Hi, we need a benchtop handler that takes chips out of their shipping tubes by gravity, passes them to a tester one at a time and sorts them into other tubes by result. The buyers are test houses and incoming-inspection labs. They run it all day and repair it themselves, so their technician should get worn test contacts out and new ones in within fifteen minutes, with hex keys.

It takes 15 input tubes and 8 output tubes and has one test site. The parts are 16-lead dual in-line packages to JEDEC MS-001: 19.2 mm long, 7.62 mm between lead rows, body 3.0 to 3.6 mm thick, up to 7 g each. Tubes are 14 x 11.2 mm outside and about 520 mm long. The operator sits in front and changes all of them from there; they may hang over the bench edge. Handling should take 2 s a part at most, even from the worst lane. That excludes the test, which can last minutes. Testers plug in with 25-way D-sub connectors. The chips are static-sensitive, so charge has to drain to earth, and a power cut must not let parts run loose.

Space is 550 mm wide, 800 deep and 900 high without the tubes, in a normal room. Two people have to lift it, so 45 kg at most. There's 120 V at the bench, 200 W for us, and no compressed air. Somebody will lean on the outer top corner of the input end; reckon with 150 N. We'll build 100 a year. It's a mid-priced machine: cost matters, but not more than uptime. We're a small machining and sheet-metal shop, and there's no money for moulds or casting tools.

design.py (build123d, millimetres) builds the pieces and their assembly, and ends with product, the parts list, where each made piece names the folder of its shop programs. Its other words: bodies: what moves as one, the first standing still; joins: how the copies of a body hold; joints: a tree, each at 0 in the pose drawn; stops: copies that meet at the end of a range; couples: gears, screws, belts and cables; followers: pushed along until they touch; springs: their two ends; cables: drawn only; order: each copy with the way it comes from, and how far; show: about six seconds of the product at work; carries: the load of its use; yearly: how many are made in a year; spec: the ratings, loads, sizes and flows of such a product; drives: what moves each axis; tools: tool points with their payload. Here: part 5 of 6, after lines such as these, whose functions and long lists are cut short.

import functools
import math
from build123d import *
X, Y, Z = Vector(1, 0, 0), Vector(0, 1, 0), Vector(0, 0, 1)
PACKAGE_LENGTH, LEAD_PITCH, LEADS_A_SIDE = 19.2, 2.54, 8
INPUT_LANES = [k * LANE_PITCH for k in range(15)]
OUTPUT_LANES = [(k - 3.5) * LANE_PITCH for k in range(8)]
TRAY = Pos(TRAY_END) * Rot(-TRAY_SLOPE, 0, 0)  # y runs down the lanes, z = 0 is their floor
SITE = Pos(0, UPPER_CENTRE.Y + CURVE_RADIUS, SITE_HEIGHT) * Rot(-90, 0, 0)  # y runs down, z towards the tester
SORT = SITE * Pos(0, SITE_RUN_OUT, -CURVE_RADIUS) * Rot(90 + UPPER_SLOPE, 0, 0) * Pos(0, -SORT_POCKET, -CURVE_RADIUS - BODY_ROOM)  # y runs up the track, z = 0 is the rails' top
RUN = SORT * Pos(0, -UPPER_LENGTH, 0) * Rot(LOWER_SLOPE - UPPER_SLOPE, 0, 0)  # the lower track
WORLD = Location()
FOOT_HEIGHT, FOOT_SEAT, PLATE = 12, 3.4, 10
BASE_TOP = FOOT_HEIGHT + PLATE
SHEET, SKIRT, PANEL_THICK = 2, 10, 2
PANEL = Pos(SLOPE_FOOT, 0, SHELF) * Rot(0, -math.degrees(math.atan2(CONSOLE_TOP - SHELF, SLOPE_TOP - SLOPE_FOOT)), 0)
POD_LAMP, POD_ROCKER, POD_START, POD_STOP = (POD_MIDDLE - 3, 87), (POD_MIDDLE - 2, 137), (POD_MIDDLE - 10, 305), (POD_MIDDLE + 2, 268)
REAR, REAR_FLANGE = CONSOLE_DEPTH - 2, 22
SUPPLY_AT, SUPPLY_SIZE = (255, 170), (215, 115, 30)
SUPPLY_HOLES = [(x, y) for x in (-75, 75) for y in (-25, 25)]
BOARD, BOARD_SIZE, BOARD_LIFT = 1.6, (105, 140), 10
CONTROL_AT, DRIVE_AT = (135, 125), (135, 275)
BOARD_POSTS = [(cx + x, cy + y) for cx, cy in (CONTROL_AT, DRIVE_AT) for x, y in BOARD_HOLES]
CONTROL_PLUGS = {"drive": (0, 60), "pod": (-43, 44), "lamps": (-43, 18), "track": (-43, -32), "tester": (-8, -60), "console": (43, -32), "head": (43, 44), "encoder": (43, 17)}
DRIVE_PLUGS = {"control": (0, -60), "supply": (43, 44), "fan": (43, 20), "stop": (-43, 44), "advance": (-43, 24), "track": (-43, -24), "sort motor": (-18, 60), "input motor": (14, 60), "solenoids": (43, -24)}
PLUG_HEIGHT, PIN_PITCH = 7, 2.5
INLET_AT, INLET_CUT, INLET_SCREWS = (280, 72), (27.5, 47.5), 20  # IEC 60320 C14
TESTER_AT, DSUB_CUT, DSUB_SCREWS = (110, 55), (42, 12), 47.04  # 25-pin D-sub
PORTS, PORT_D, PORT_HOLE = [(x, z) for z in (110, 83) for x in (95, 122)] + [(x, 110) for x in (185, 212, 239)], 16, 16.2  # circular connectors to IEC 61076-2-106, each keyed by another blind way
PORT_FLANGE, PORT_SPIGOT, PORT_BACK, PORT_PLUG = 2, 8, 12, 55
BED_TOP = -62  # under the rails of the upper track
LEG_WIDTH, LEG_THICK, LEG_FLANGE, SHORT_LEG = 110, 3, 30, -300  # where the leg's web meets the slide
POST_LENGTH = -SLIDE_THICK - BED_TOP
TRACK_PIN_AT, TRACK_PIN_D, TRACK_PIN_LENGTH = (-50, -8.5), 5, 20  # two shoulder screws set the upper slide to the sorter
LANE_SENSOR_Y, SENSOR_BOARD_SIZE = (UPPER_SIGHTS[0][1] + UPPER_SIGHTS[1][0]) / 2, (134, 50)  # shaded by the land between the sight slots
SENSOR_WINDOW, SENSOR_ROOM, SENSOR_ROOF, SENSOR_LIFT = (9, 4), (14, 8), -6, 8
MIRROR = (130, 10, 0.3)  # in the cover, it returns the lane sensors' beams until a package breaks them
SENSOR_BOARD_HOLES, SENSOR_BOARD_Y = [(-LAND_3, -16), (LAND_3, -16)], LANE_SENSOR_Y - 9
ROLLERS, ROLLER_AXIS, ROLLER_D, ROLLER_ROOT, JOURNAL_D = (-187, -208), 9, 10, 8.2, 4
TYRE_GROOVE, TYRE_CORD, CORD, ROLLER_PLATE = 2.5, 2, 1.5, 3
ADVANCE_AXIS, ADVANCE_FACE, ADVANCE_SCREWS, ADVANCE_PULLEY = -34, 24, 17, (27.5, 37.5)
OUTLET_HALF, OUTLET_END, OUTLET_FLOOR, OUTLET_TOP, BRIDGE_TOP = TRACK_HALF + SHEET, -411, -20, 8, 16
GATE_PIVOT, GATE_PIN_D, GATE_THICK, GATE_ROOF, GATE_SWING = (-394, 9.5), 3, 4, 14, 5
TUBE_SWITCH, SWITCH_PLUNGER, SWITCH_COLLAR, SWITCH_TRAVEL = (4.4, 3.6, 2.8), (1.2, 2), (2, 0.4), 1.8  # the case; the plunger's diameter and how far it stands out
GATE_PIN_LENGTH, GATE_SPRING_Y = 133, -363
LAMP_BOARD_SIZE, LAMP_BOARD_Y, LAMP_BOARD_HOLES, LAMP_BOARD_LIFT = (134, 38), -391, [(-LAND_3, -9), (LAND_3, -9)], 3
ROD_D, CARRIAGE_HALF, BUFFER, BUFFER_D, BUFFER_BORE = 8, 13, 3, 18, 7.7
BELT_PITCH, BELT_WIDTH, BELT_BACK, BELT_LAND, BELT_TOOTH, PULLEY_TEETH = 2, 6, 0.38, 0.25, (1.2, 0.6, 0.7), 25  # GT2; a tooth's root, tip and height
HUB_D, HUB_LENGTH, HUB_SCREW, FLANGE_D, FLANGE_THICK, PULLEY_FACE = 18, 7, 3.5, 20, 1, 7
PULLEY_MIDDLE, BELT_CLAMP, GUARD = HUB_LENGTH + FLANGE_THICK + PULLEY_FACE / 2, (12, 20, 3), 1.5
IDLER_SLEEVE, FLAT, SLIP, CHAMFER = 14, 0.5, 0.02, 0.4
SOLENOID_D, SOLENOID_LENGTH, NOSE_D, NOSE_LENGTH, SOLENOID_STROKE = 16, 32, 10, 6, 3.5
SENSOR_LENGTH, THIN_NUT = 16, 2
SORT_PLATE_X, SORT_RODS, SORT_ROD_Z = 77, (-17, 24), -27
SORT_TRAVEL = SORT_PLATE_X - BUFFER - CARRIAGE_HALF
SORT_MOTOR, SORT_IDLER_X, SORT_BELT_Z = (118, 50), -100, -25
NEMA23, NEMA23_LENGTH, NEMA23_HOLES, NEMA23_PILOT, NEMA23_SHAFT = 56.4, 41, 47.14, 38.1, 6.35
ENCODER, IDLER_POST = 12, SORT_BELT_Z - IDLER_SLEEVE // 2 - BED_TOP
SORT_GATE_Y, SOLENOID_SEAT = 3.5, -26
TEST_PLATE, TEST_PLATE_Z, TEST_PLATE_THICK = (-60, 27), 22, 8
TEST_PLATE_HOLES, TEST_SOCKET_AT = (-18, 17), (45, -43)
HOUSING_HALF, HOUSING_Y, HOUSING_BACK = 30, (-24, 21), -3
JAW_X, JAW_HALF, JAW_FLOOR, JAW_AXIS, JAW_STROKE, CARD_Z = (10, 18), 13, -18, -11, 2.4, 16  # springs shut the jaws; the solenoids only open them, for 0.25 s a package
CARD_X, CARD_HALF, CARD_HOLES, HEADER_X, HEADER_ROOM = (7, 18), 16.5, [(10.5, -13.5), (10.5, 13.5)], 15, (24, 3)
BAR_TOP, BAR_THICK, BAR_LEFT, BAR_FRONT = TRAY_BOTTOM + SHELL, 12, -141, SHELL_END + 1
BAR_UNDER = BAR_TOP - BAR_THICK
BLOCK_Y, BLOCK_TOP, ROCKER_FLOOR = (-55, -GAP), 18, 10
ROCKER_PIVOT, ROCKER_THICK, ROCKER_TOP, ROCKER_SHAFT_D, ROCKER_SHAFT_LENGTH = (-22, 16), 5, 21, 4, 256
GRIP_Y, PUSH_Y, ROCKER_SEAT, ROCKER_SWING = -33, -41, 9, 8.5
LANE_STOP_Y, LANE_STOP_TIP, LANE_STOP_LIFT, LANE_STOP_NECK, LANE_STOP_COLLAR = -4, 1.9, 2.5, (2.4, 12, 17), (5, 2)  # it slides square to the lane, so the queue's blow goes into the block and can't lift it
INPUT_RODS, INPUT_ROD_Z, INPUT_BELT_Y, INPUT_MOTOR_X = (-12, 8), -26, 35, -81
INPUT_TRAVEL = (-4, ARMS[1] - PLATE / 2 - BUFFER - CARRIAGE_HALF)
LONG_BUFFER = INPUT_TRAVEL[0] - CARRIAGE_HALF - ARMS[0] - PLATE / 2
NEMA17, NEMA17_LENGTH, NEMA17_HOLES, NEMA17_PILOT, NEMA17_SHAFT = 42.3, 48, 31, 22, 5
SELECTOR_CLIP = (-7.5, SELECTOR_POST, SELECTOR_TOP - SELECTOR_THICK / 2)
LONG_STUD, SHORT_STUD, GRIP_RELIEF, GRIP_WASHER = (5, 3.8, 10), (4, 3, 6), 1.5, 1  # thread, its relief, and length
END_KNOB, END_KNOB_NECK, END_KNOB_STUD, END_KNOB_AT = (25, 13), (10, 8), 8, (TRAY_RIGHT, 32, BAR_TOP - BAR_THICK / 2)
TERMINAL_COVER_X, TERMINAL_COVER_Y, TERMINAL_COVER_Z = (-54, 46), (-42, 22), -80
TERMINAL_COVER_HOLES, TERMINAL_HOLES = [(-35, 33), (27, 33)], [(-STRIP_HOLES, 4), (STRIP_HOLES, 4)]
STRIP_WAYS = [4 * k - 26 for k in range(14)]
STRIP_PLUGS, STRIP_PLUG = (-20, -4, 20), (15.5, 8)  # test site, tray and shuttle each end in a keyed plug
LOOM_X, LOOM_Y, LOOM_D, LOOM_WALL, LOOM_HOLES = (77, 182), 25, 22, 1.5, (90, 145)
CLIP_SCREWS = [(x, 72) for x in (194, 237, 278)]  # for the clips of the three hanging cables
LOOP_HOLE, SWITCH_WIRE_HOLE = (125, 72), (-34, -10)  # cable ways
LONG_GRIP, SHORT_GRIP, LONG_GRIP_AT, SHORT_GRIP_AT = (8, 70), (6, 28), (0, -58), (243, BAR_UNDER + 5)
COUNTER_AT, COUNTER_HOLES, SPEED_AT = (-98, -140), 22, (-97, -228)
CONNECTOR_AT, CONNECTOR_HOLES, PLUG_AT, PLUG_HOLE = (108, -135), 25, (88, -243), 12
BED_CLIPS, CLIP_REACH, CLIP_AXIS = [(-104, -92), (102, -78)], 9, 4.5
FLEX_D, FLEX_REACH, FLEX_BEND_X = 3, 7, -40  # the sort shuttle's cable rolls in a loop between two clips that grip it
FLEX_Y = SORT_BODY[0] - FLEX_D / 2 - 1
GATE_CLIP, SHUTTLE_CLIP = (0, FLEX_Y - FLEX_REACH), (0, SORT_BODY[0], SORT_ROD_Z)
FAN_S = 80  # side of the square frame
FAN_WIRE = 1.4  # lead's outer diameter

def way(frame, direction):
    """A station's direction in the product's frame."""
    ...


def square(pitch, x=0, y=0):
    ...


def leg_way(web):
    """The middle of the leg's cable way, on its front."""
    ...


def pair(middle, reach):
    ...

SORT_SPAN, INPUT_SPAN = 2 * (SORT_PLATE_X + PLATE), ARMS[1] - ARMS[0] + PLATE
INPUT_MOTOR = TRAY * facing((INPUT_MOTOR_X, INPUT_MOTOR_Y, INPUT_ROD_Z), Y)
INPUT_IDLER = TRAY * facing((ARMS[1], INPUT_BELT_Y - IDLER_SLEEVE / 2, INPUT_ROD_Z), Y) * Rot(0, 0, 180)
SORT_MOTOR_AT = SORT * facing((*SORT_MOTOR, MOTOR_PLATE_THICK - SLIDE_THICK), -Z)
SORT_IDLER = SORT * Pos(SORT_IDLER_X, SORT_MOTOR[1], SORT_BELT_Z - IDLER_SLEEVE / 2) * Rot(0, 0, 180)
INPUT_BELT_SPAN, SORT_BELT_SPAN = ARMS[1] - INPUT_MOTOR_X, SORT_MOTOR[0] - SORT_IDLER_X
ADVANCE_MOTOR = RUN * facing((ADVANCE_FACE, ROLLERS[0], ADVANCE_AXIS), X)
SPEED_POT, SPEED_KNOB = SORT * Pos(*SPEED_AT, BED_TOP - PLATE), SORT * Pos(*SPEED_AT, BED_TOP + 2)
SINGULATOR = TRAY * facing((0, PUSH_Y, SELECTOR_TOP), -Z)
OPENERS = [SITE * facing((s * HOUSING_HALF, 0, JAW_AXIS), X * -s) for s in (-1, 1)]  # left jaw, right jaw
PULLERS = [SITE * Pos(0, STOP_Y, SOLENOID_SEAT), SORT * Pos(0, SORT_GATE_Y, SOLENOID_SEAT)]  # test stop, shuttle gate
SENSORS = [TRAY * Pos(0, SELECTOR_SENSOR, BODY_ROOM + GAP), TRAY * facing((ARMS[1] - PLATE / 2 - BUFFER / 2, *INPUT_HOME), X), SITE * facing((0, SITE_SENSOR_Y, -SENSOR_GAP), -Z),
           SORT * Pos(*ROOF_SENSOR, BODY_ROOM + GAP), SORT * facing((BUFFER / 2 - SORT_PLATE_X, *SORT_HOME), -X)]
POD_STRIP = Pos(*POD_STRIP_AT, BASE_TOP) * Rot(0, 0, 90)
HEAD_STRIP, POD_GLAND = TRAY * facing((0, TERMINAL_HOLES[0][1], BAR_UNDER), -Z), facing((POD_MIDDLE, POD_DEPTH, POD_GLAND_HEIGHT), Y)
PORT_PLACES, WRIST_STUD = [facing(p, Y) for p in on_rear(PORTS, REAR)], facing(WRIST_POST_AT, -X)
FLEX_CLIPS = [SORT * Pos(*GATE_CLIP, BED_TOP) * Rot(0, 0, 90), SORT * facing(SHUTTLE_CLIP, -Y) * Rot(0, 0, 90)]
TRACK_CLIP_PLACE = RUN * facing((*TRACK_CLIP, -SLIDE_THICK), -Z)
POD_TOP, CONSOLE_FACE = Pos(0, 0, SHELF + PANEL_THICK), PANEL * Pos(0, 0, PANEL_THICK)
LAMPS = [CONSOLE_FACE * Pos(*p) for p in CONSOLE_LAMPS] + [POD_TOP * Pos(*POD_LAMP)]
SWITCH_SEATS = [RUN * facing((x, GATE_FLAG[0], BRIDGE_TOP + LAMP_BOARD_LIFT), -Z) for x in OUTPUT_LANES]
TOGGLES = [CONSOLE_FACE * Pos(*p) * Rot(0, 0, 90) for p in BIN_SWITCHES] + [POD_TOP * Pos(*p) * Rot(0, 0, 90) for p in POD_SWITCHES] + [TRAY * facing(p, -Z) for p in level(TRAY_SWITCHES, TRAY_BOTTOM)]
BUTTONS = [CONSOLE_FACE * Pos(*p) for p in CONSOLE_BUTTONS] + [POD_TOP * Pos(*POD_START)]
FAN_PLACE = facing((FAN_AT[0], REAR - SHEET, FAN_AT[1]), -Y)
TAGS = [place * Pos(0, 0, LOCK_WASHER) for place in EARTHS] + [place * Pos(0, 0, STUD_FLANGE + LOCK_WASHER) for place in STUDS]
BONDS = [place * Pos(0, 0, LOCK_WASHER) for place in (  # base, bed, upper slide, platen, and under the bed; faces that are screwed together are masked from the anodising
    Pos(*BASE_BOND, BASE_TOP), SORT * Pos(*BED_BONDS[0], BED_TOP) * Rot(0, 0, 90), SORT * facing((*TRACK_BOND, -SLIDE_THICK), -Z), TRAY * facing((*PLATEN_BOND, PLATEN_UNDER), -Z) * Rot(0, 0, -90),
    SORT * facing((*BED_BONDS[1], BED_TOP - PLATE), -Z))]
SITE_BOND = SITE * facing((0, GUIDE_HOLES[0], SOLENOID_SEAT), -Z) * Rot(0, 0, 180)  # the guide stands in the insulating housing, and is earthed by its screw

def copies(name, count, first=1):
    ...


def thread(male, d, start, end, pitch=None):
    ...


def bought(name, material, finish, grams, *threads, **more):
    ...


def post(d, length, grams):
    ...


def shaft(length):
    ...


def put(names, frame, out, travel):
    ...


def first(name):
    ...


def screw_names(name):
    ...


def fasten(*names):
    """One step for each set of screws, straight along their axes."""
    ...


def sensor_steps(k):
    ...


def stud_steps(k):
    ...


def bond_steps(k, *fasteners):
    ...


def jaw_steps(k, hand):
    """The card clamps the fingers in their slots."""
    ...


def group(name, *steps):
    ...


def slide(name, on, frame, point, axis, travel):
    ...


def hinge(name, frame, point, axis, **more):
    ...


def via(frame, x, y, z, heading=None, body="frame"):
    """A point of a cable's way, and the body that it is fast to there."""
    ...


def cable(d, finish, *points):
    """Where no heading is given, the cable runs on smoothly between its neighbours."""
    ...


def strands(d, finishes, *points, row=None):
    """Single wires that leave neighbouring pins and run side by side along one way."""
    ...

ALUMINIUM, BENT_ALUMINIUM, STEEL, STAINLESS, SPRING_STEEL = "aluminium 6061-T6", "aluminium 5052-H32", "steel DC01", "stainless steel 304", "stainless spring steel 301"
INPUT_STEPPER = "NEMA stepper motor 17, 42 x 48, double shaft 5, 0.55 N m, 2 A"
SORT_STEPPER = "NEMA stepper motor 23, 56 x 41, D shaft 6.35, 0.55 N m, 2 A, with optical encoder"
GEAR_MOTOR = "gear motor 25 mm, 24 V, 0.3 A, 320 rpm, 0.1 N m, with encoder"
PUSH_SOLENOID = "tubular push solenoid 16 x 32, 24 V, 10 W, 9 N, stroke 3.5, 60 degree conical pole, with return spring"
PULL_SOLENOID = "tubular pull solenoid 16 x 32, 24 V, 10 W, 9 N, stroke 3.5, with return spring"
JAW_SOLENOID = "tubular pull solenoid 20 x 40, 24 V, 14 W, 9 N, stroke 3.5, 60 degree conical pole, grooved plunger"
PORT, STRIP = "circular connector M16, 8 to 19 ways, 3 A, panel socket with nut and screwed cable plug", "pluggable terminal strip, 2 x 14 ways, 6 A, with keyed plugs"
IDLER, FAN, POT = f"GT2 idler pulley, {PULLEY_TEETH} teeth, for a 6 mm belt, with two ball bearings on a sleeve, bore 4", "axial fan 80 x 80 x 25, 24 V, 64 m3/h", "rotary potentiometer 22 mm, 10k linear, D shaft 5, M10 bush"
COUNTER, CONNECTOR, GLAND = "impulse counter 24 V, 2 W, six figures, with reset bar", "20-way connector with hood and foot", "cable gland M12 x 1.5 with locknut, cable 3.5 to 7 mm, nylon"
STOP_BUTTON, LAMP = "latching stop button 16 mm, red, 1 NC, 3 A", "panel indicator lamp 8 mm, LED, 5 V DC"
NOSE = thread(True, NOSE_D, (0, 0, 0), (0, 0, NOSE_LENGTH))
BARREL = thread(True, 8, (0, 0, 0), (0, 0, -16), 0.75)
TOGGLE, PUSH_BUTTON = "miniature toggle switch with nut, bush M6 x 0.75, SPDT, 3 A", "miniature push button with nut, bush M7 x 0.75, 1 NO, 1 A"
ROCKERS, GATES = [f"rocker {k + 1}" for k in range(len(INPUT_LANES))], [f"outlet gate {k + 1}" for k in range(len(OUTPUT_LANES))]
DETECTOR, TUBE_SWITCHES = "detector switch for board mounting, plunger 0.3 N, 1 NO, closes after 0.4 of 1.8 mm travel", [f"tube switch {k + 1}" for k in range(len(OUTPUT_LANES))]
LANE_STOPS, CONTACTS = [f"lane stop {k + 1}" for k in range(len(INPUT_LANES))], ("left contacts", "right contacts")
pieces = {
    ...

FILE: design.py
    **{name: bought("nylon P-clip 7 mm, 10 wide, M4", "PA6", finish, 0.8) for name, finish in (("Head clip", "black plastic"), ("Selector clip", "black plastic"), ("Track clip", "black plastic"), ("Bed clip", "white plastic"))},
    "Loop clip": bought(f"nylon P-clip {FLEX_D} mm, 10 wide, M4", "PA6", "black plastic", 0.4),
    "Switch nut": bought(TOGGLE, "brass", "nickel", 0.4, thread(False, 6, (0, 0, 0), (0, 0, 2), 0.75)),
    "Button nut": bought(PUSH_BUTTON, "brass", "nickel", 0.7, thread(False, 7, (0, 0, 0), (0, 0, 2), 0.75)),
    **{name: {"bought": "ISO4032 M4"} for name in ("Fan nut", "Earth nut", "Bond nut")},
    **{f"{name} clinch nut": {"bought": f"CLINCH M{d}"} for name, d in (("Console", 3), ("Pod", 3), ("Rear", 3), ("Leg", 4), ("Bracket", 4), ("Guard", 4))},
    "Socket nut": {"bought": "ISO4032 M3"},
    **{name: bought("weld stud M4 x 8, ISO 13918 PT, steel 4.8, copper plated", "mild steel S235", "copper plated steel", 0.8, thread(True, 4, (0, 0, 2), (0, 0, 8))) for name in ("Earth stud", "Wrist stud")},
    "Wrist strap post": bought("earth bonding post for a 4 mm plug, tapped M4, brass", "brass", "nickel", 5, thread(False, 4, (0, 0, 0), (0, 0, 7.5))),
    "Grip washer": bought("large washer ISO7093 M5, 15 x 1, zinc steel", "steel", "blackened steel", 1.2),
    "Sensor nut": {"bought": "ISO4035 M4"},
    "Run switch": {"bought": "SWITCH rocker", "finish": "white plastic"},
    "Lane lamp": {"bought": "LED 5", "finish": "#7dff3a plastic"},
    "Grip nut": {"bought": "ISO4032 M5"},
    **{name: {"bought": "ISO2338 3x16"} for name in ("Outlet dowel", "Splice dowel")},
    "Track pin": bought(f"shoulder screw {TRACK_PIN_D} x {TRACK_PIN_LENGTH}, M4, hexagon socket", "alloy steel", "blackened steel", 6, thread(True, 4, (0, 0, -TRACK_PIN_LENGTH), (0, 0, -TRACK_PIN_LENGTH - 8))),
    "Mirror strip": bought("mirror strip on conductive adhesive, polished stainless steel, {} x {} x {}".format(*MIRROR), STAINLESS, "polished stainless steel", 3),
    "Head dowel": {"bought": "ISO2338 8x16"},
    "Roller tyre": bought("O-ring 8 x 2, static-dissipative silicone, 40 Shore A", "silicone", "black rubber", 0.1),  # soft, so that a thick package doesn't stall the belt
    "Stop button": bought(STOP_BUTTON, "PA6", "#8c1d18 plastic", 12, thread(True, 16, (0, 0, 0), (0, 0, -12), 1)),
    "Stop button nut": bought(STOP_BUTTON, "brass", "nickel", 3, thread(False, 16, (0, 0, 0), (0, 0, 3), 1)),
    "Status lamp": bought(LAMP, "brass", "#e6e2c8 plastic", 4, BARREL),
    "Ready lamp": bought(LAMP, "brass", "#7dff3a plastic", 4, BARREL),
    "Lamp nut": bought(LAMP, "brass", "nickel", 0.6, thread(False, 8, (0, 0, 0), (0, 0, 2), 0.75)),
    "Rubber foot": bought("rubber foot 25 x 12, screw hole M5, 14 kg", "rubber", "black rubber", 6),
    "Mains inlet": bought("IEC appliance inlet with switch, 4 A slow fuse and filter, C14, screwed", "PA6", "black plastic", 45),
    "Fan frame": bought(FAN, "pbt, glass-filled", "black plastic", 43.5),
    "Fan rotor": bought(FAN, "pbt, glass-filled, on a steel ring magnet", "dark grey plastic", 30),
    "Fan leads": bought(FAN, "copper wire in pvc", "red and black plastic", 0.18),
    "D-sub socket": bought("D-sub socket, 25 ways, solder cups", "steel", "zinc steel", 12),
    "Cable gland": bought(GLAND, "PA6", "black plastic", 4, thread(True, 12, (0, 0, 0), (0, 0, -8))),
    "Loop gland": bought("cable gland M12 x 1.5, cable 3.5 to 7 mm, nylon", "PA6", "black plastic", 4, thread(True, 12, (0, 0, 0), (0, 0, -8))),
    "Gland nut": bought(GLAND, "PA6", "black plastic", 1, thread(False, 12, (0, 0, 0), (0, 0, 5))),
    "Port socket": bought(PORT, "zinc", "nickel", 12, thread(True, PORT_D, (0, 0, -SHEET / 2), (0, 0, -PORT_BACK), 0.75), thread(True, PORT_D, (0, 0, PORT_FLANGE), (0, 0, PORT_FLANGE + PORT_SPIGOT), 0.75)),
    "Port nut": bought(PORT, "brass", "nickel", 2, thread(False, PORT_D, (0, 0, 0), (0, 0, 3), 0.75)),
    "Port plug": bought(PORT, "PA6", "black plastic", 16, thread(False, PORT_D, (0, 0, PORT_FLANGE), (0, 0, PORT_FLANGE + PORT_SPIGOT + 1), 0.75)),
    "Power supply": bought("enclosed power supply 24 V 200 W, 8.8 A, 215 x 115 x 30", "aluminium", "aluminium", 660, *[thread(False, 4, (*p, 0), (*p, 5.5)) for p in SUPPLY_HOLES]),
    **{name: bought("toothed lock washer DIN 6797 A 4.3", "spring steel", "zinc steel", 0.1) for name in ("Earth lock washer", "Bond lock washer")},
    **{name: bought("push-in edge bush for a 19 mm bore, nylon", "PA6", "black plastic", 0.5) for name in ("Loom bush", "Leg bush")},
    **{name: bought(f"ring terminal M{d}, 1.5 mm2", "copper", "tin", 1) for name, d in (("Earth tag", 4), ("Bond tag", 4), ("Guide tag", 3))},
    "Board post": post(3, BOARD_LIFT, 2),
    "Sensor board post": post(3, SENSOR_LIFT, 2),
    "Track post": post(4, POST_LENGTH, 16),
    "Motor post": post(4, POST_LENGTH, 16),
    "Idler post": post(4, IDLER_POST, 10),
    "Housing post": post(4, TEST_PLATE_Z - HOUSING_BACK, 8),
    "Lamp board spacer": bought("round spacer M3 x 3, bore 3.2, outside 6, nylon", "PA6", "black plastic", 0.1),
    "Tube switch": bought(DETECTOR, "PA6-GF30", "black plastic", 0.08),
    "Tube switch plunger": bought(DETECTOR, "PA6-GF30", "black plastic", 0.01),

    "Gate pin": bought(f"hardened ground shaft 3 h6 x {GATE_PIN_LENGTH}", "stainless steel 420", "ground steel", 7),
    "Rocker shaft": bought(f"hardened ground shaft 4 h6 x {ROCKER_SHAFT_LENGTH}", "stainless steel 420", "ground steel", 25),
    "Sort rod": shaft(SORT_SPAN),
    "Input rod": shaft(INPUT_SPAN),
    "Ball bush": bought("linear ball bush 8 x 15 x 24, standard, 274 N", "bearing steel", "ground steel", 16),
    "Buffer": bought(f"polyurethane buffer 8 x {BUFFER_D} x {BUFFER}", "rubber", "black rubber", 0.4),
    "Long buffer": bought(f"polyurethane buffer 8 x {BUFFER_D} x {LONG_BUFFER:g}", "rubber", "black rubber", 3),
    "Input motor": bought(INPUT_STEPPER, "steel", "black paint", 365, *[thread(False, 3, (*p, 0), (*p, -4.5)) for p in square(NEMA17_HOLES)]),
    "Input motor shaft": bought(INPUT_STEPPER, "stainless steel 303", "ground steel", 13),
    "Sort motor": bought(SORT_STEPPER, "steel", "black paint", 480),
    "Sort motor shaft": bought(SORT_STEPPER, "stainless steel 303", "ground steel", 15),
    "Advance motor": bought(GEAR_MOTOR, "steel", "zinc steel", 95, *[thread(False, 3, (*p, 0), (*p, -5)) for p in pair((0, 0), ADVANCE_SCREWS / 2)]),
    "Advance motor shaft": bought(GEAR_MOTOR, "stainless steel 303", "ground steel", 2),
    "Idler wheel": bought(IDLER, "aluminium", "aluminium", 4),
    "Idler sleeve": bought(IDLER, "steel", "steel", 2),
    **{f"{name} belt": bought(f"endless toothed belt GT2, glass cord, {BELT_WIDTH} wide, {2 * span + PULLEY_TEETH * BELT_PITCH:g} long", "rubber", "black rubber", grams, flexible=True)
       for name, span, grams in (("Input", INPUT_BELT_SPAN, 6), ("Sort", SORT_BELT_SPAN, 4))},  # each run is tightened to 20 N, and so stays taut at the drive's peak of 25 N
    **{f"{name} pulley": bought(f"GT2 toothed pulley, {PULLEY_TEETH} teeth, for a 6 mm belt, bore {bore}", "aluminium", "aluminium", 8, thread(False, 3, (0, bore / 2, HUB_SCREW), (0, HUB_D / 2, HUB_SCREW)))
       for name, bore in (("Input", NEMA17_SHAFT), ("Sort", NEMA23_SHAFT))},
    "Belt clamp": bought("toothed clamping plate for a GT2 belt 6 wide, {} x {} x {}".format(*BELT_CLAMP), "aluminium", "aluminium", 2),
    **{name: bought(f"round drive belt {CORD} mm, polyurethane, moulded endless, {length} long", "rubber", "#d9d2c0 rubber", 0.2, flexible=True) for name, length in (("Advance belt", 105), ("Link belt", 66))},
    "Push solenoid": bought(PUSH_SOLENOID, "steel", "chrome", 36, NOSE),
    "Singulator plunger": bought(PUSH_SOLENOID, "steel", "steel", 5),
    "Jaw solenoid": bought(JAW_SOLENOID, "steel", "chrome", 70, NOSE),
    "Jaw plunger": bought(JAW_SOLENOID, "steel", "steel", 11),
    "Pull solenoid": bought(PULL_SOLENOID, "steel", "blackened steel", 36, NOSE),
    "Pull plunger": bought(PULL_SOLENOID, "steel", "steel", 6),
    "Photo sensor": bought("convergent photo sensor M4 x 16, range 0.3 to 2.5 mm, 5 V, home switch and package detector", "stainless steel 303", "nickel", 2, thread(True, 4, (0, 0, 0), (0, 0, SENSOR_LENGTH))),
    "Grip plunger": bought("spring plunger M3 x 12, conductive acetal pin, 1.5 to 4 N, thread lock", "stainless steel 303", "stainless steel", 0.5, thread(True, 3, (0, 0, 2), (0, 0, 14))),
    "Clamping lever": bought("clamping lever M6 x 16, lever 32 mm, zinc", "zinc", "black paint", 22, thread(True, 6, (0, 0, 0), (0, 0, -16))),
    "Terminal strip": bought(STRIP, "PA6", "white plastic", 28),
    "Strip plug": bought(STRIP, "PA6", "black plastic", 4),
    "Counter": bought(COUNTER, "ABS", "black plastic", 60),
    "Counter reset bar": bought(COUNTER, "steel", "chrome", 5),
    "Speed potentiometer": bought(POT, "brass", "nickel", 18, thread(True, NOSE_D, (0, 0, 0), (0, 0, PLATE + 1))),
    "Speed potentiometer shaft": bought(POT, "stainless steel 303", "steel", 4),
    "Sensor socket": bought(CONNECTOR, "steel", "#c9b45a zinc steel", 14),
    "Sensor plug": bought(CONNECTOR, "ABS", "#9a948a plastic", 16),
    "Loom plug": bought("20-way crimp connector with mounting ears", "PA6", "white plastic", 8),
}
pieces["Short grip"]["threads"] = [thread(True, 4, (0, 0, -GRIP_RELIEF), (0, 0, -SHORT_STUD[2]))]
pieces["End knob"]["threads"] = [thread(True, 5, (0, 0, -GRIP_RELIEF), (0, 0, -END_KNOB_STUD))]
pieces["Crossbar"]["threads"] = [thread(False, 4, (SHORT_GRIP_AT[0], BAR_FRONT, SHORT_GRIP_AT[1]), (SHORT_GRIP_AT[0], BAR_FRONT + 7.5, SHORT_GRIP_AT[1])),
                                 thread(False, 5, END_KNOB_AT, Vector(END_KNOB_AT) - X * (END_KNOB_STUD + 2))]

bodies = {
    "frame": [],
    "input shuttle": ["Input carriage-1", "Ball bush-3", "Ball bush-4", "Selector arm-1", "Push solenoid-1", "Photo sensor-1", "Sensor nut-1", "Lamp arm-1", "Lane lamp-1", "Belt clamp-2", "Selector clip-1", "Selector clip screw-1",
                      *screw_names("Selector screw"), *screw_names("Lamp arm screw"), *screw_names("Input clamp screw")],
    "singulator": ["Singulator plunger-1"],
    "input rotor": ["Input motor shaft-1", "Input pulley-1", "Input pulley screw-1", "Knob-1", "Input knob screw-1"],
    "input idler": ["Idler wheel-2"],
    "test stop": ["Pull plunger-1"],
    "left contacts": ["Jaw plunger-1", "Jaw lock screw-1", "Contact slider-1", "Contact card-1", *copies("Contact finger", LEADS_A_SIDE), *screw_names("Left card screw")],
    "right contacts": ["Jaw plunger-2", "Jaw lock screw-2", "Contact slider-2", "Contact card-2", *copies("Contact finger", LEADS_A_SIDE, LEADS_A_SIDE + 1), *screw_names("Right card screw")],
    "sort shuttle": ["Sort carriage-1", "Ball bush-1", "Ball bush-2", "Pull solenoid-2", "Belt clamp-1", "Loop clip-2", "Shuttle clip screw-1", *screw_names("Sort clamp screw")],
    "shuttle gate": ["Pull plunger-2"],
    "sort rotor": ["Sort motor shaft-1", "Sort pulley-1", "Sort pulley screw-1"],
    "sort idler": ["Idler wheel-1"],
    "advance": ["Advance motor shaft-1", "Advance pulley-1", "Advance pulley screw-1"],
    "upper roller": ["Roller-1", *copies("Roller tyre", 8)],
    "lower roller": ["Roller-2", *copies("Roller tyre", 8, 9)],
    "speed knob": ["Speed potentiometer shaft-1", "Knob-2", "Speed knob screw-1"],
    **{name: [f"Rocker-{k}", f"Grip plunger-{k}"] for k, name in enumerate(ROCKERS, 1)},
    **{name: [f"Lane stop-{k}"] for k, name in enumerate(LANE_STOPS, 1)},
    **{name: [f"Outlet gate-{k}"] for k, name in enumerate(GATES, 1)},
    **{name: [f"Tube switch plunger-{k}"] for k, name in enumerate(TUBE_SWITCHES, 1)},
}

joints = [
    slide("input shuttle", "frame", TRAY, (0, INPUT_RODS[1], INPUT_ROD_Z), X, INPUT_TRAVEL),
    slide("singulator", "input shuttle", SINGULATOR, (0, 0, 0), Z, (0, SOLENOID_STROKE)),
    slide("test stop", "frame", PULLERS[0], (0, 0, 0), -Z, (0, SOLENOID_STROKE)),
    *[slide(name, "frame", place, (0, 0, 0), -Z, (0, JAW_STROKE)) for name, place in zip(CONTACTS, OPENERS)],
    slide("sort shuttle", "frame", SORT, (0, SORT_RODS[1], SORT_ROD_Z), X, (-SORT_TRAVEL, SORT_TRAVEL)),
    slide("shuttle gate", "sort shuttle", PULLERS[1], (0, 0, 0), -Z, (0, SOLENOID_STROKE)),
    hinge("input rotor", INPUT_MOTOR, (0, 0, 0), Z),
    hinge("input idler", INPUT_IDLER, (0, 0, IDLER_SLEEVE / 2), Z),
    hinge("sort rotor", SORT_MOTOR_AT, (0, 0, 0), -Z),
    hinge("sort idler", SORT_IDLER, (0, 0, IDLER_SLEEVE / 2), Z),
    hinge("advance", ADVANCE_MOTOR, (0, 0, 0), -Z),
    *[hinge(name, RUN, (0, y, ROLLER_AXIS), -X) for name, y in zip(("upper roller", "lower roller"), ROLLERS)],
    hinge("speed knob", SPEED_POT, (0, 0, 0), Z, range=[-150, 150], holds_by=["Speed potentiometer-1", "Speed potentiometer shaft-1"]),  # its stops are inside the potentiometer
    *[hinge(name, TRAY, (x, *ROCKER_PIVOT), X, range=[0, ROCKER_SWING]) for name, x in zip(ROCKERS, INPUT_LANES)],
    *[slide(name, "frame", TRAY, (x, LANE_STOP_Y, ROCKER_FLOOR), Z, (0, LANE_STOP_LIFT)) for name, x in zip(LANE_STOPS, INPUT_LANES)],
    *[hinge(name, RUN, (x, *GATE_PIVOT), X, range=[0, GATE_SWING], holds_by="load") for name, x in zip(GATES, OUTPUT_LANES)],  # the tube holds it open, its spring shuts it
    *[slide(name, "frame", place, (0, 0, TUBE_SWITCH[2]), -Z, (0, SWITCH_TRAVEL)) for name, place in zip(TUBE_SWITCHES, SWITCH_SEATS)],
]

order = [
    first("Base plate-1"),
    put(copies("Rubber foot", 4), WORLD, -Z, 15), *fasten("Foot screw"),
    put("Power supply-1", WORLD, Z, 40), *fasten("Supply screw"),
    put(copies("Earth lock washer", 2), WORLD, Z, 40), put(copies("Earth tag", 2), WORLD, Z, 40), *fasten("Earth screw"), *bond_steps(1, "Base bond screw"),
    put("Terminal strip-2", WORLD, Z, 40), *fasten("Pod strip screw"),
    put(copies("Board post", len(BOARD_POSTS)), WORLD, Z, 40),
    group("rear panel", first("Rear panel-1"), put("Rear clinch nut-1", WORLD, X, 5), put("Rear clinch nut-2", WORLD, -X, 5), *stud_steps(1),
          put("Mains inlet-1", WORLD, Y, 30), put("D-sub socket-1", WORLD, Y, 15), put(copies("Socket nut", 4), WORLD, -Y, 30), *fasten("Inlet screw", "Tester socket screw"),
          put(copies("Port socket", len(PORTS)), WORLD, Y, 15), put(copies("Port nut", len(PORTS)), WORLD, -Y, 15),
          put(["Fan frame-1", "Fan rotor-1", "Fan leads-1"], WORLD, -Y, 30), put(["Fan nut-1", "Fan nut-3"], WORLD, -Z, 10), put(["Fan nut-2", "Fan nut-4"], WORLD, Z, 10), *fasten("Fan screw")),
    put("@rear panel", WORLD, Z, 60), {"put": screw_names("Rear panel screw"), "path": [list(Z * 20), list(-Y * 20)]},
    put(["Control board-1", "Drive board-1"], WORLD, Z, 30), *fasten("Board screw"),
    group("pod", first("Pod wrap-1"), put(copies("Pod clinch nut", 4), WORLD, -Z, 5), put("Pod side-1", WORLD, -X, 10), put("Pod side-2", WORLD, X, 10),
          put("Wrist stud-1", WORLD, -X, 10), put("Wrist strap post-1", WORLD, -X, 10), put("Cable gland-1", WORLD, Y, 12), put("Gland nut-1", WORLD, -Y, 10),
          group("pod panel", first("Pod panel-1"), put([*copies("Mode switch", 3), "Start button-1"], WORLD, -Z, 20), put([*copies("Switch nut", 3, 9), "Button nut-3"], WORLD, Z, 20),
                put(["Run switch-1", "Stop button-1", "Ready lamp-1"], WORLD, Z, 35), put(["Stop button nut-1", "Lamp nut-4"], WORLD, -Z, 35)),
          put("@pod panel", WORLD, Z, 35), *fasten("Pod panel screw")),
    put("@pod", WORLD, Z, 200), *fasten("Pod foot screw"),
    group("console", first("Console wrap-1"), put(copies("Console clinch nut", 4), PANEL, -Z, 5), put("Console front-1", WORLD, -Y, 10), *stud_steps(2),
          group("console panel", first("Console panel-1"), put([*copies("Bin switch", 8), *copies("Console button", 2)], PANEL, -Z, 20), put([*copies("Switch nut", 8), *copies("Button nut", 2)], PANEL, Z, 20),
                put(copies("Status lamp", 3), PANEL, Z, 25), put(copies("Lamp nut", 3), PANEL, -Z, 25)),
          put("@console panel", PANEL, Z, 25), *fasten("Console panel screw")),
    put("@console", WORLD, Z, 260), *fasten("Front skirt screw", "Side skirt screw", "Left console screw", "Right console screw"),
    *[step for k, out in ((1, -X), (2, X)) for step in (group(f"upright {k}", first(f"Upright-{k}"), put(copies("Head dowel", 2, 2 * k - 1), WORLD, out, 20)), put(f"@upright {k}", WORLD, Z, 30))], *fasten("Upright screw"),
    group("bed", first("Bed-1"),
          put([*copies("Motor post", 4), "Idler post-1", "Loop clip-1"], SORT, Z, 12), *fasten("Gate clip screw"),
          *bond_steps(2, "Bed bond screw"), *fasten("Long bond screw"), *bond_steps(5), put("Bond nut-1", SORT, -Z, 10),
          group("sorter", first("Sort plate-1"), put(copies("Sort rod", 2), SORT, X, 15), *fasten("Left sort rod screw"), put("Buffer-1", SORT, X, 170),
                group("sort shuttle", first("Sort carriage-1"), put(copies("Ball bush", 2), SORT, X, 28), put(["Pull solenoid-2", "Pull plunger-2"], SORT, -Z, 45), put("Loop clip-2", SORT, -Y, 10), *fasten("Shuttle clip screw")),
                put("@sort shuttle", SORT, X, 105), put("Buffer-2", SORT, X, 20), put("Sort plate-2", SORT, X, 15), *fasten("Right sort rod screw"),
                group("roof", first("Roof bar-1"), put("Roof strip-1", SORT, -Z, 10), *fasten("Roof strip screw"), *sensor_steps(4)),
                put("@roof", SORT, Z, 30), put("Stay-1", SORT, Z, 20), *fasten("Left roof screw", "Right roof screw", "Left stay screw", "Right stay screw"), *sensor_steps(5)),
          put("@sorter", SORT, Z, 70), *fasten("Sort plate screw"),
          group("sort motor", first("Motor plate-1"), put(["Sort motor-1", "Sort motor shaft-1"], SORT, Z, 25), *fasten("Sort motor screw"), put("Sort pulley-1", SORT, -Z, 20), *fasten("Sort pulley screw")),
          put("@sort motor", SORT, X, 90), *fasten("Motor plate screw"),
          put(["Idler wheel-1", "Idler sleeve-1"], SORT, Z, 20), *fasten("Sort idler screw"),
          {"put": ["Sort belt-1"], "in_place": "threaded"}, put("Belt clamp-1", SORT, Y, 5), *fasten("Sort clamp screw"),  # the belt goes on slack, through the plates' windows
          group("motor guard", first("Motor guard-1"), put("Guard clinch nut-1", SORT, Z, 5)), put("@motor guard", SORT, X, 70),
          put("Idler guard-1", SORT, -X, 45), *fasten("Motor guard screw", "Guard foot screw", "Idler guard screw"),
          put(["Counter-1", "Counter reset bar-1"], SORT, Z, 30), put(["Sensor socket-1", "Sensor plug-1"], SORT, Z, 30), put(["Loom plug-1", *copies("Bed clip", 2)], SORT, Z, 30), *fasten("Bed unit screw", "Bed clip screw"),
          group("speed control", put(["Speed potentiometer-1", "Speed potentiometer shaft-1"], SORT, -Z, 30)), put("@speed control", SORT, -Z, 30), put("Knob-2", SORT, Z, 20), *fasten("Speed knob screw")),
    put("@bed", SORT, Z, 130), *fasten("Bed screw"),
    group("track", first("Lower slide-1"),
          put("Advance bracket-1", RUN, -Z, 20), *fasten("Advance bracket screw"),
          put(["Advance motor-1", "Advance motor shaft-1"], RUN, -X, 40), *fasten("Advance motor screw"),
          put("Advance pulley-1", RUN, X, 15), *fasten("Advance pulley screw"),
          put("Roller plate-1", RUN, -X, 10), *fasten("Left roller plate screw"),
          group("upper roller", first("Roller-1"), put(copies("Roller tyre", 8), RUN, X, 140)),
          group("lower roller", first("Roller-2"), put(copies("Roller tyre", 8, 9), RUN, X, 140)),
          {"put": ["@upper roller"], "path": [way(RUN, X * 4), way(RUN, Z * 20)]}, {"put": ["@lower roller"], "path": [way(RUN, X * 4), way(RUN, Z * 20)]},
          put("Link belt-1", RUN, X, 110), {"put": ["Advance belt-1"], "in_place": "threaded"},  # over the roller's free end, and down through the slot
          put("Roller plate-2", RUN, X, 10), *fasten("Right roller plate screw"),
          *[step for k in (1, 2) for step in (
              group(f"splice {k}", first(f"Splice bar-{k}"), put(f"Splice dowel-{k}", RUN, Z, 20), put(f"Splice dowel-{k + 2}", SORT, Z, 20)), put(f"@splice {k}", RUN, -Z, 15))], *fasten("Lower splice screw"),
          group("upper track", first("Upper slide-1"), put([*copies("Track post", 2), *copies("Sensor board post", 2)], SORT, -Z, 12), put("Sensor board-1", SORT, -Z, 45), *fasten("Sensor board screw"),
                *bond_steps(3, "Slide bond screw"),
                group("upper cover", first("Upper cover-1"), put("Mirror strip-1", SORT, -Z, 10)), put("@upper cover", SORT, Z, 10), *fasten("Upper cover screw")),
          put("@upper track", SORT, Z, 80), *fasten("Upper splice screw"),
          put(["Middle cover-1", "Lower cover-1"], RUN, Z, 20), *fasten("Lower cover screw"),
          group("outlet", first("Outlet block-1"), put(copies("Outlet dowel", 2), RUN, -Z, 20), put(copies("Tube tang", 8), RUN, Z, 15), *fasten("Tang screw")),
          {"put": ["@outlet"], "path": [way(RUN, -Z * 10), way(RUN, -Y * 40)]}, *fasten("Outlet screw"),
          group("gates", first("Gate pin-1"), *[put(name, RUN, X, 135) for name in copies("Outlet gate", 8)]), put("@gates", RUN, Z, 15),
          put("Gate bridge-1", RUN, Z, 15), put("Outlet cheek-1", RUN, -X, 10), put("Outlet cheek-2", RUN, X, 10), *fasten("Left cheek screw", "Right cheek screw"),
          put(copies("Gate spring", 8), RUN, Z, 10), put("Spring bar-1", RUN, Z, 10), *fasten("Spring bar screw"),
          put("Outlet clip-1", RUN, -Y, 10), put("Clip bar-1", RUN, Z, 15), *fasten("Outlet clip screw"),
          group("lamp board", first("Lamp board-1"), *[put([f"Tube switch-{k}", f"Tube switch plunger-{k}"], RUN, -Z, 5) for k in range(1, len(OUTPUT_LANES) + 1)]),
          put(copies("Lamp board spacer", 2), RUN, Z, 10), put("@lamp board", RUN, Z, 10), *fasten("Lamp board screw"),
          put("Track clip-1", RUN, -Z, 15), *fasten("Track clip screw"),
          group("leg", first("Short leg-1"), put(copies("Leg clinch nut", 2), WORLD, Z, 5), put("Leg bush-1", WORLD, -Y, 8)), put("@leg", RUN, -Z, 20), *fasten("Leg top screw")),
    put("@track", SORT, Z, 200), put("Track pin-1", SORT, -X, 30), put("Track pin-2", SORT, X, 30), *fasten("Track post screw", "Leg foot screw"),
    group("test site", first("Contactor housing-1"), put(copies("Housing post", 4), SITE, Z, 12),
          group("guide", first("Chute guide-1"), *sensor_steps(3)), put("@guide", SITE, Z, 70), put("Guide tag-1", SITE, -Z, 10), *fasten("Guide screw", "Guide bond screw"),
          *jaw_steps(1, "Left"), *jaw_steps(2, "Right"), *fasten("Jaw lock screw"),
          put(["Pull solenoid-1", "Pull plunger-1"], SITE, -Z, 32),
          group("test plate", first("Test plate-1"), put("Chute rail-1", SITE, -Z, 10), *fasten("Rail screw"), put("D-sub socket-2", SITE, Z, 15), *fasten("Test socket screw")),
          put("@test plate", SITE, Z, 50), *fasten("Housing screw")),
    put("@test site", SORT, Y, 130), *fasten("Test plate screw"),
    group("head", first("Crossbar-1"), put("Loop gland-1", TRAY, Z, 12), put(copies("Head panel", 2), TRAY, -Z, 20), *fasten("Head panel screw"),
          group("input slide", first("Tray arm-1"), put(copies("Input rod", 2), TRAY, X, 15), *fasten("Left input rod screw"), put("Long buffer-1", TRAY, X, 340),
                group("input shuttle", first("Input carriage-1"), put(copies("Ball bush", 2, 3), TRAY, X, 28),
                      put("Lamp arm-1", TRAY, -Z, 10), *fasten("Lamp arm screw"), put("Lane lamp-1", TRAY, Z, 12)),
                put("@input shuttle", TRAY, X, 320), put("Buffer-3", TRAY, X, 20), put("Tray arm-2", TRAY, X, 15), *fasten("Right input rod screw"), *sensor_steps(2)),
          put("@input slide", TRAY, Z, 20), *fasten("Arm screw"),
          group("input motor", first("Motor bracket-1"), put(copies("Bracket clinch nut", 2), TRAY, Z, 5), put(["Input motor-1", "Input motor shaft-1"], TRAY, -Y, 30), *fasten("Input motor screw"),
                put("Input pulley-1", TRAY, Y, 20), put("Knob-1", TRAY, -Y, 20), *fasten("Input pulley screw", "Input knob screw")),
          put("@input motor", TRAY, Z, 50), *fasten("Motor bracket screw"),
          put(["Idler wheel-2", "Idler sleeve-2"], TRAY, Y, 20), *fasten("Input idler screw"),
          {"put": ["Input belt-1"], "in_place": "threaded"}, put("Belt clamp-2", TRAY, Z, 5), *fasten("Input clamp screw"), put(copies("Belt guard", 2), TRAY, Z, 40), *fasten("Belt guard screw"),
          group("platen", first("Platen-1"), put(["Tray cover-1", "Rocker block-1"], TRAY, Z, 15), *fasten("Tray cover screw", "Rocker block screw"), *bond_steps(4, "Platen bond screw"),
                put("Input clip-1", TRAY, Z, 15), put("Tube hood-1", TRAY, Z, 15), *fasten("Tube hood screw"), put(copies("Rocker spring", 15), TRAY, Z, 12),
                group("rockers", first("Rocker shaft-1"), *[put(name, TRAY, X, 255) for name in copies("Rocker", 15)], put(copies("Grip plunger", 15), TRAY, Z, 20), put(copies("Lane stop", 15), TRAY, Y, 10)),
                put("@rockers", TRAY, Z, 20), put(copies("Clamp plate", 3), TRAY, Z, 10), *fasten("Keeper screw")),
          put("@platen", TRAY, Z, 30), *fasten("Platen screw"),
          group("selector", first("Selector arm-1"), put(["Push solenoid-1", "Singulator plunger-1"], TRAY, Z, 20), *sensor_steps(1)),
          put("@selector", TRAY, Z, 30), *fasten("Selector screw"), put("Selector clip-1", TRAY, Y, 15), *fasten("Selector clip screw"), put("Fence-1", TRAY, Y, 30), *fasten("Fence screw"),
          group("shell", first("Tray shell-1"), put(copies("Lane switch", 2), TRAY, Z, 22), put(copies("Switch nut", 2, 12), TRAY, -Z, 20)), put("@shell", TRAY, -Z, 60), *fasten("Shell screw"),
          put(copies("Tray cap", 2), TRAY, Z, 15), *fasten("Tray cap screw"),
          group("loom tube", first("Loom tube-1"), put("Loom bush-1", TRAY, -X, 8), put("Loom bush-2", TRAY, X, 8)), put("@loom tube", TRAY, X, 220),
          put(["Terminal strip-1", *copies("Strip plug", 3)], TRAY, -Z, 40), put(copies("Head clip", 3), TRAY, -Z, 40), *fasten("Terminal strip screw", "Loom tube screw", "Head clip screw"),
          group("terminal cover", first("Terminal cover-1"), put("Grip washer-1", TRAY, -Y, 5), put("Long grip-1", TRAY, -Y, 12), put("Grip washer-2", TRAY, Y, 10), put("Grip nut-1", TRAY, Y, 10)),
          put("@terminal cover", TRAY, -Z, 30), *fasten("Terminal cover screw"), put("Short grip-1", TRAY, -Y, 10), put("End knob-1", TRAY, X, 12)),
    put("@head", TRAY, -Y, 160),
    put("Clamping lever-1", WORLD, -X, 20), put("Clamping lever-2", WORLD, X, 20), put(copies("Port plug", len(PORTS)), WORLD, Y, 15),
]

# ==== Wiring
# Rails
#   mains 120 V, 2 A: inlet with switch, 4 A fuse and filter -> supply; earth -> the base's own screw -> supply; the base's second screw -> the studs of rear panel and console
#   24 V, 8.8 A: supply -> drive board, fuse 5 A -> fan, and by the ribbon to the control board
#   24 V switched, 3.8 A at most: relay K1 of the drive board, and behind it a soft-start transistor; the stop button drops both, and the controller compares the button with K1's contact
#   5 V, 1 A: step-down converter on the control board -> logic, sensors, encoders and lamps; the drive board has a small regulator for its gates
#   static earth: base -> pod's masked foot -> wrist strap post; base -> bed -> upper slide -> splice bars -> lower slide; signal cable's screen -> terminal strip -> platen and chute guide; both shuttles by a core of their cables
# The drive board's two-way plugs are of four series, and none fits another's socket: supply JST VH, stop loop Molex Micro-Fit, advance motor JST XH, fan JST PH
# Loads and inputs; outside the console each of the seven cables is one sheathed lead with a plug
#   input motor, 1.5 A a phase        stepper driver A1, input motor cable
#   sort motor, 1.5 A a phase         stepper driver A2, sorter cable; its encoder: controller, a screened bundle of the same cable
#   singulator, test stop, two jaws   0.42 A, the jaws 0.58 A each: Q1 to Q4, solenoid cable, terminal strip; each is on for an eighth of the time at most, and its gate times out after half a second
#   shuttle gate 0.42 A, counter      Q5 and Q6, bed cable, loom plug, sensor plug, rolling loop
#   advance motor, 0.3 A              Q7, well cable; its encoder: controller, by the lamps' plug
#   fan, 0.1 A                        24 V, fan cable
#   stop button                       coil of K1, two separately screened cores of the pod cable, so that a crush blows the fuse
#   input home, input shuttle and site sensors, lane switches, lane lamp: expander U4, signal cable, terminal strip
#   lane sensors: expander U3; sort home and sort shuttle sensors, speed knob: controller; all by the bed cable
#   pod and console switches and lamps: expanders U4 and U2, pod cable and console leads
#   outlet lamps and tube switches: two shift registers on the lamp board, well cable; the rollers run only while every lane that holds a package has a tube with room
#   tester: begin, end and eight bins, expander U5, through optocouplers to the rear socket; the contacts go straight to the site's socket
def plug(board, places, name, heading=Z):
    return via(WORLD, board[0] + places[name][0], board[1] + places[name][1], BASE_TOP + BOARD_LIFT + BOARD + PLUG_HEIGHT, heading)


def control(name, heading=Z):
    return plug(CONTROL_AT, CONTROL_PLUGS, name, heading)


def drive(name, heading=Z):
    return plug(DRIVE_AT, DRIVE_PLUGS, name, heading)


def terminal(k, heading):
    return via(WORLD, SUPPLY_AT[0] - 9.5 * k, SUPPLY_AT[1] + SUPPLY_SIZE[0] / 2 - 9, BASE_TOP + 22, heading)


def into_port(k, aside=0):
    return via(PORT_PLACES[k], aside, 0, -PORT_BACK, Z)


def from_port(k):
    return via(PORT_PLACES[k], 0, 0, PORT_PLUG, Z)


def strip(k, heading=-Y):
    """Way k of the terminal strip, at the back of its plug."""
    return via(TRAY, STRIP_WAYS[k], TERMINAL_HOLES[0][1] - 9 - STRIP_PLUG[1], BAR_UNDER - 8, heading)


def through_clip(k):
    x, y = CLIP_SCREWS[k]
    return [via(TRAY, x + CLIP_REACH, y + reach, BAR_UNDER - CLIP_AXIS, -Y) for reach in (7, -7)]


def through_tube(y, z):
    return [via(TRAY, x, LOOM_Y + y, BAR_UNDER - LOOM_D / 2 + z, -X) for x in (LOOM_X[1], LOOM_X[0] - 2)]


def at_tag(k, heading, aside=0, places=TAGS):
    return via(places[k], 18, aside, 2.2, heading)


def through_loop_clip(k, run, body="frame"):
    return [via(FLEX_CLIPS[k], FLEX_REACH, run * reach, FLEX_D / 2 + 1, Y * run, body) for reach in (-6, 6)]


def to_shuttle(k, aside, x_in_clip, y_in_clip):
    """From the strip up through the crossbar's gland, and in a free arch to the selector arm's clip; a spiral wrap binds the arch and fills both."""
    x, y = LOOP_HOLE
    return [strip(k), via(TRAY, STRIP_WAYS[k] + 9, -22 + aside, -66, X), via(TRAY, 46, -17 + aside, -64), via(TRAY, 58, 14, -62 + aside / 2), via(TRAY, 72, 48, -63), via(TRAY, x - 18 + aside, y - 2, -70, X), *[via(TRAY, x + aside, y, z, Z) for z in (BAR_UNDER, BAR_TOP + 24)],
            via(TRAY, x + aside, y - 15, 150, -Y), *[via(TRAY, x_in_clip, y_in_clip, SELECTOR_CLIP[2] + z, -Z, SHUTTLE) for z in (7, -5)]]


def out_left(k, y):
    return [strip(k), via(TRAY, STRIP_WAYS[k] - 12, y, -71, -X), via(TRAY, TERMINAL_COVER_X[0] - 3, y, -74)]


def in_well(aside):
    return via(TRACK_CLIP_PLACE, CLIP_REACH + aside, 12, CLIP_AXIS, Y)


def from_hood(y):
    return via(SORT, CONNECTOR_AT[0] - 29, CONNECTOR_AT[1] + y, BED_TOP + 9, -X)


def through_bed_clip(k):
    x, y = BED_CLIPS[k]
    return [via(SORT, x + CLIP_REACH, y + reach, BED_TOP + CLIP_AXIS, -Y) for reach in (7, -7)]


def to_test_socket(s, body):
    x, y = TEST_SOCKET_AT
    return [via(SITE, s * HEADER_X, 0, CARD_Z + BOARD + PLUG_HEIGHT, Z, body), via(SITE, s * HEADER_X, 0, 32, Z), via(SITE, 12 + 8 * s, -24, 50, -Y), via(SITE, 26 + 8 * s, -58, 44), via(SITE, 38 + 8 * s, -75, 22, -Z),
            via(SITE, x + 8 * s, -58, 4, Y), via(SITE, x + 8 * s, y, TEST_PLATE_Z - 1, Z)]


def into_tray(k, aside, behind=0):
    x, y = SWITCH_WIRE_HOLE[0] - aside, SWITCH_WIRE_HOLE[1] + behind
    return [strip(k), via(TRAY, -22, -21 - aside, -71, -X), *[via(TRAY, x, y, z, Z) for z in (BAR_UNDER - 2, BAR_TOP)], via(TRAY, x, y - 12, -39, -Y)]


def to_lane_switch(k, aside):
    return [*into_tray(4 + k, aside), via(TRAY, -36 - aside, -230, -30, -Y)]


def panel_leads(starts, parts):
    """Each part (place, its lugs' reach and depth) has a lead of its own; the common return loops from part to part."""
    def lug(part, s, heading):
        place, reach, depth = part
        return via(place, s * reach, 0, -depth, heading)

    def loop(a, b):
        start, end = lug(a, -1, -Z), lug(b, -1, Z)
        return cable(WIRE, SHEATH, start, via(WORLD, *((Vector(start[1]) + Vector(end[1])) / 2 + Vector(start[2]) * 6)), end)
    return [*[cable(WIRE, PALE, start, lug(part, 1, Z)) for start, part in zip(starts, parts)], cable(WIRE, SHEATH, starts[len(parts)], lug(parts[0], -1, Z)), *map(loop, parts, parts[1:])]


SHEATH, PALE, RED, BROWN, EARTH = "black rubber", "white plastic", "red plastic", "brown plastic", "#7fae2a plastic"
INLET_BACK, SHUTTLE, SORTER, WIRE = REAR - 24, "input shuttle", "sort shuttle", 1.1
FLEX_LOW, FLEX_HIGH = BED_TOP + FLEX_D / 2 + 1, SHUTTLE_CLIP[2] + FLEX_REACH
TOGGLE_LUGS, BUTTON_LUGS, LAMP_LUGS = (4.7, PANEL_THICK + 13.9), (2.5, PANEL_THICK + 15), (2, 18)
CONSOLE_PARTS = [*[(p, *TOGGLE_LUGS) for p in TOGGLES[:8]], *[(p, *LAMP_LUGS) for p in LAMPS[:3]], *[(p, *BUTTON_LUGS) for p in BUTTONS[1::-1]]]
POD_PARTS = [(TOGGLES[8], *TOGGLE_LUGS), (LAMPS[3], *LAMP_LUGS), (POD_TOP * Pos(*POD_ROCKER), 1.8, 17.1), (TOGGLES[9], *TOGGLE_LUGS), (TOGGLES[10], *TOGGLE_LUGS), (BUTTONS[2], *BUTTON_LUGS)]
CONSOLE_PINS = [via(Pos(*CONTROL_AT) * Pos(*CONTROL_PLUGS["console"]), x, y, BASE_TOP + BOARD_LIFT + BOARD + PLUG_HEIGHT, Z) for y in range(-7, 8, 2) for x in (-1, 1)]
POD_WAYS = [via(POD_STRIP, x, 0, 14, Z) for x in STRIP_WAYS]
cables = [
    # Mains and earth, 0.75 mm2
    cable(2.4, BROWN, via(WORLD, INLET_AT[0] + 7, INLET_BACK, INLET_AT[1], -Y), via(WORLD, 291, 290, 72), terminal(-4, -Z)),
    cable(2.4, "blue plastic", via(WORLD, INLET_AT[0] - 7, INLET_BACK, INLET_AT[1], -Y), via(WORLD, 280, 290, 72), terminal(-3, -Z)),
    cable(2.4, EARTH, via(WORLD, INLET_AT[0], INLET_BACK, INLET_AT[1] - 12, -Y), via(WORLD, 278, 336, 42), at_tag(0, -X)),
    cable(2.4, EARTH, at_tag(0, X, -1), via(WORLD, 272, 318, 36), via(WORLD, 274, 282, 60, -Y), terminal(-2, -Z)),
    cable(2.4, EARTH, at_tag(1, X, 1), via(WORLD, 304, 348, 42), via(WORLD, 308, 364, 80), at_tag(2, -X)),
    cable(2.4, EARTH, at_tag(1, X, -1), via(WORLD, 309, 342, 46, Z), via(WORLD, 309, 340, 170, Z), via(WORLD, 310, 320, 190, -Y), via(WORLD, 311, 300, 170, -Z), at_tag(3, -X)),  # slack to lift the console off
    # 24 V and its return, 1.5 mm2; ribbon; fan
    cable(3, RED, terminal(4, Z), via(WORLD, 200, 292, 68), drive("supply", -Z)),
    cable(3, SHEATH, terminal(1, Z), via(WORLD, 212, 296, 76), drive("supply", -Z)),
    cable(1, "grey plastic", control("drive"), via(WORLD, CONTROL_AT[0], 200, 62, Y), drive("control", -Z)),
    *strands(FAN_WIRE, (RED, SHEATH), drive("fan"), via(WORLD, 200, 315, 88), via(WORLD, 258, 360, 116), via(FAN_PLACE, 0, -FAN_S / 2 - 12, FAN_WIRE / 2, Y), row=X),
    # Tester socket and console
    cable(4, "grey plastic", control("tester"), via(WORLD, 122, 100, 72, Y), via(WORLD, 112, 320, 66, Y), via(WORLD, TESTER_AT[0], REAR - 9, TESTER_AT[1], Y)),
    *panel_leads(CONSOLE_PINS, CONSOLE_PARTS),
    # Static earth
    cable(2, SHEATH, at_tag(0, X, places=BONDS), via(WORLD, -72, 415, 70, Z), via(WORLD, -88, 385, 160, Z), at_tag(4, -X, places=BONDS)),
    cable(2, SHEATH, at_tag(1, X, places=BONDS), via(SORT, 73, -167, -38, Z), at_tag(2, -X, places=BONDS)),

    cable(WIRE, SHEATH, *into_tray(6, 0, 1.8), via(TRAY, -30, -40, -22), at_tag(3, -X, places=BONDS)),
    cable(WIRE, SHEATH, *out_left(3, -34), via(SITE, -42, -22, -44), via(SITE_BOND, 18, 0, 2.2, -X)),
    # Pod cable, with the stop loop, to the pod's terminal strip, and on to its panel
    cable(3.5, SHEATH, control("pod"), via(WORLD, 90, 215, 100), into_port(0, -2)),
    cable(2.4, RED, drive("stop"), via(WORLD, 95, 335, 96), into_port(0, 2)),
    cable(6, SHEATH, from_port(0), via(WORLD, 65, 464, 110, -X), via(WORLD, -60, 445, 72), *[via(POD_GLAND, 0, 0, z, -Z) for z in (24, -10)]),
    cable(3.5, SHEATH, via(POD_GLAND, 1, 0, -10, -Z), via(POD_STRIP, 30, -12, 42, -X), via(POD_STRIP, STRIP_WAYS[4], -5, 14, -Z)),
    cable(2.4, RED, via(POD_GLAND, -1.5, 0, -10, -Z), via(POD_STRIP, 50, 5, 36), via(POD_STRIP, STRIP_WAYS[12] + 2, 5, 14, -Z)),
    *panel_leads(POD_WAYS, POD_PARTS),
    *[cable(WIRE, RED, start, via(POD_TOP, POD_STOP[0], POD_STOP[1] + y, -30, Z)) for start, y in zip(POD_WAYS[12:], (-4, 4))],
    # Bed cable, then on the bed
    cable(4, SHEATH, control("track"), via(WORLD, 102, 140, 108), into_port(1, -2)),
    cable(2.4, SHEATH, drive("track"), via(WORLD, 112, 290, 98), into_port(1, 2)),
    cable(5.5, SHEATH, from_port(1), via(WORLD, 116, 460, 138, Z), via(WORLD, 104, 432, 164, -Y), via(WORLD, PLUG_AT[0], 326.5, 156.5, -Y), via(WORLD, PLUG_AT[0], 309.1, 173.8, Z), via(SORT, PLUG_AT[0], PLUG_AT[1] - 11, BED_TOP + 9, Y)),
    cable(6, PALE, via(SORT, PLUG_AT[0], PLUG_AT[1] + 11, BED_TOP + 9, Y), via(SORT, 96, -185, BED_TOP + 16), via(SORT, 92, CONNECTOR_AT[1] - 7, BED_TOP + 11, Y)),
    cable(3.5, SHEATH, from_hood(14), via(SORT, 40, -140, -42), via(SORT, 14, -160, -24, -X), via(SORT, 0, SENSOR_BOARD_Y - SENSOR_BOARD_SIZE[1] / 2, -17, Y)),
    *strands(WIRE, (SHEATH, SHEATH), from_hood(4), via(SORT, 0, -134, -58, -X), via(SORT, COUNTER_AT[0] + 21, COUNTER_AT[1], BED_TOP + 9, -X)),
    *strands(WIRE, (SHEATH, SHEATH, SHEATH), from_hood(-2), via(SORT, 25, -150, -52, -X), via(SORT, 8, -150, -67), via(SORT, -12, -158, -86), via(SORT, -80, -214, -104), via(SORT, *SPEED_AT, BED_TOP - PLATE - 18, Z)),
    cable(FLEX_D, SHEATH, from_hood(24), via(SORT, 52, -88, -59, Y), via(SORT, 36, -46, -59.5), *through_loop_clip(0, 1), via(SORT, FLEX_BEND_X, FLEX_Y, FLEX_LOW, -X),  # a chain-grade cable
          via(SORT, FLEX_BEND_X - (FLEX_HIGH - FLEX_LOW) / 2, FLEX_Y, (FLEX_HIGH + FLEX_LOW) / 2, Z), via(SORT, FLEX_BEND_X, FLEX_Y, FLEX_HIGH, X), *through_loop_clip(1, -1, SORTER),
          via(SORT, 19, FLEX_Y, -34, -Z, SORTER), via(SORT, 7, -28, -48, body=SORTER), via(SORT, 0, SORT_GATE_Y - SOLENOID_D / 2, -52, Y, SORTER)),
    cable(2, SHEATH, via(SENSORS[4], 0, 0, SENSOR_LENGTH, Z), via(SORT, -104, -8, -24, -Y), *through_bed_clip(0), via(SORT, -76, -116, -59, X), via(SORT, CONNECTOR_AT[0] - 29, CONNECTOR_AT[1] + 19, BED_TOP + 4, X)),
    cable(2, SHEATH, via(SENSORS[3], 0, 0, SENSOR_LENGTH, Z), via(SORT, 13, 13, 33, X), via(SORT, 62, 2, 22), via(SORT, 72, -22, 8), via(SORT, 72, -43, -10), via(SORT, 80, -48, -30), via(SORT, 102, -57, -48), *through_bed_clip(1), via(SORT, 111, CONNECTOR_AT[1] + 14, BED_TOP + 9, -Y)),
    # Well cable: advance motor, its encoder and lamp board
    cable(3.5, SHEATH, control("lamps"), via(WORLD, 84, 190, 80), into_port(2, -2)),
    cable(2.4, SHEATH, drive("advance"), via(WORLD, 96, 325, 72), into_port(2, 2)),
    cable(6, SHEATH, from_port(2), via(WORLD, 66, 462, 83, -X), via(WORLD, 34, 420, 90, -Y), via(WORLD, 16, 315, 148), via(WORLD, 10, 262, 202, -Y), *[via(TRACK_CLIP_PLACE, CLIP_REACH, y, CLIP_AXIS, Y) for y in (-12, 12)]),
    cable(2, SHEATH, in_well(-1.5), via(RUN, -30, -135, -26), via(RUN, -56, -166, -34, -Y), via(ADVANCE_MOTOR, 0, 7, -56, Z)),
    *strands(WIRE, (RED, SHEATH), in_well(-1.5), via(RUN, -26, -135, -36), via(RUN, -54, -166, -42, -Y), via(ADVANCE_MOTOR, 0, 0, -56, Z)),
    cable(3.5, SHEATH, in_well(1), via(RUN, 8, -150, -42), via(RUN, 4, -195, -56, -Y), via(WORLD, *leg_way(SHORT_LEG), -Y), via(RUN, 12, -338, -32), via(RUN, 54, -386, -32, X), via(RUN, OUTLET_HALF + 3.5, -391, -14, Z),
          via(RUN, OUTLET_HALF + 4.5, LAMP_BOARD_Y + 4, 12, Z), via(RUN, LAMP_BOARD_SIZE[0] / 2 - 8, LAMP_BOARD_Y + 5, BRIDGE_TOP + LAMP_BOARD_LIFT + BOARD + 6, -X)),
    # Sorter cable: motor and encoder
    cable(4, SHEATH, drive("sort motor"), via(WORLD, 119, 346, 72), into_port(3, -2)),
    cable(2.4, SHEATH, control("encoder"), via(WORLD, 165, 190, 84), into_port(3, 2)),
    cable(6, SHEATH, from_port(3), via(WORLD, 126, 530, 190), via(SORT, SORT_MOTOR[0], 112, -85), via(SORT, SORT_MOTOR[0], 112, -10, Z)),
    cable(4, SHEATH, via(SORT, SORT_MOTOR[0] - 1, 112, -10, Z), via(SORT, SORT_MOTOR[0], SORT_MOTOR[1] + NEMA23 / 2, 20, -Y)),
    cable(2.4, SHEATH, via(SORT, SORT_MOTOR[0] + 1.5, 112, -10, Z), via(SORT, SORT_MOTOR[0], SORT_MOTOR[1] + 18, 40, -Y)),
    # The three hanging cables: solenoids, signals, input motor
    cable(4, SHEATH, drive("solenoids"), via(WORLD, 182, 300, 104), into_port(4)),
    cable(4, SHEATH, control("head"), via(WORLD, 195, 220, 108), into_port(5)),
    cable(4, SHEATH, drive("input motor"), via(WORLD, 175, 330, 84), via(WORLD, 222, 338, 100), into_port(6)),
    cable(6, SHEATH, from_port(4), via(WORLD, 172, 490, 220), via(WORLD, 177, 520, 355), via(WORLD, 200, 505, 420), *through_clip(0), via(TRAY, 200, 35, -73), *through_tube(0, -5.3),
          via(TRAY, TERMINAL_HOLES[1][0] - 4, 8, BAR_UNDER - 10, -X)),
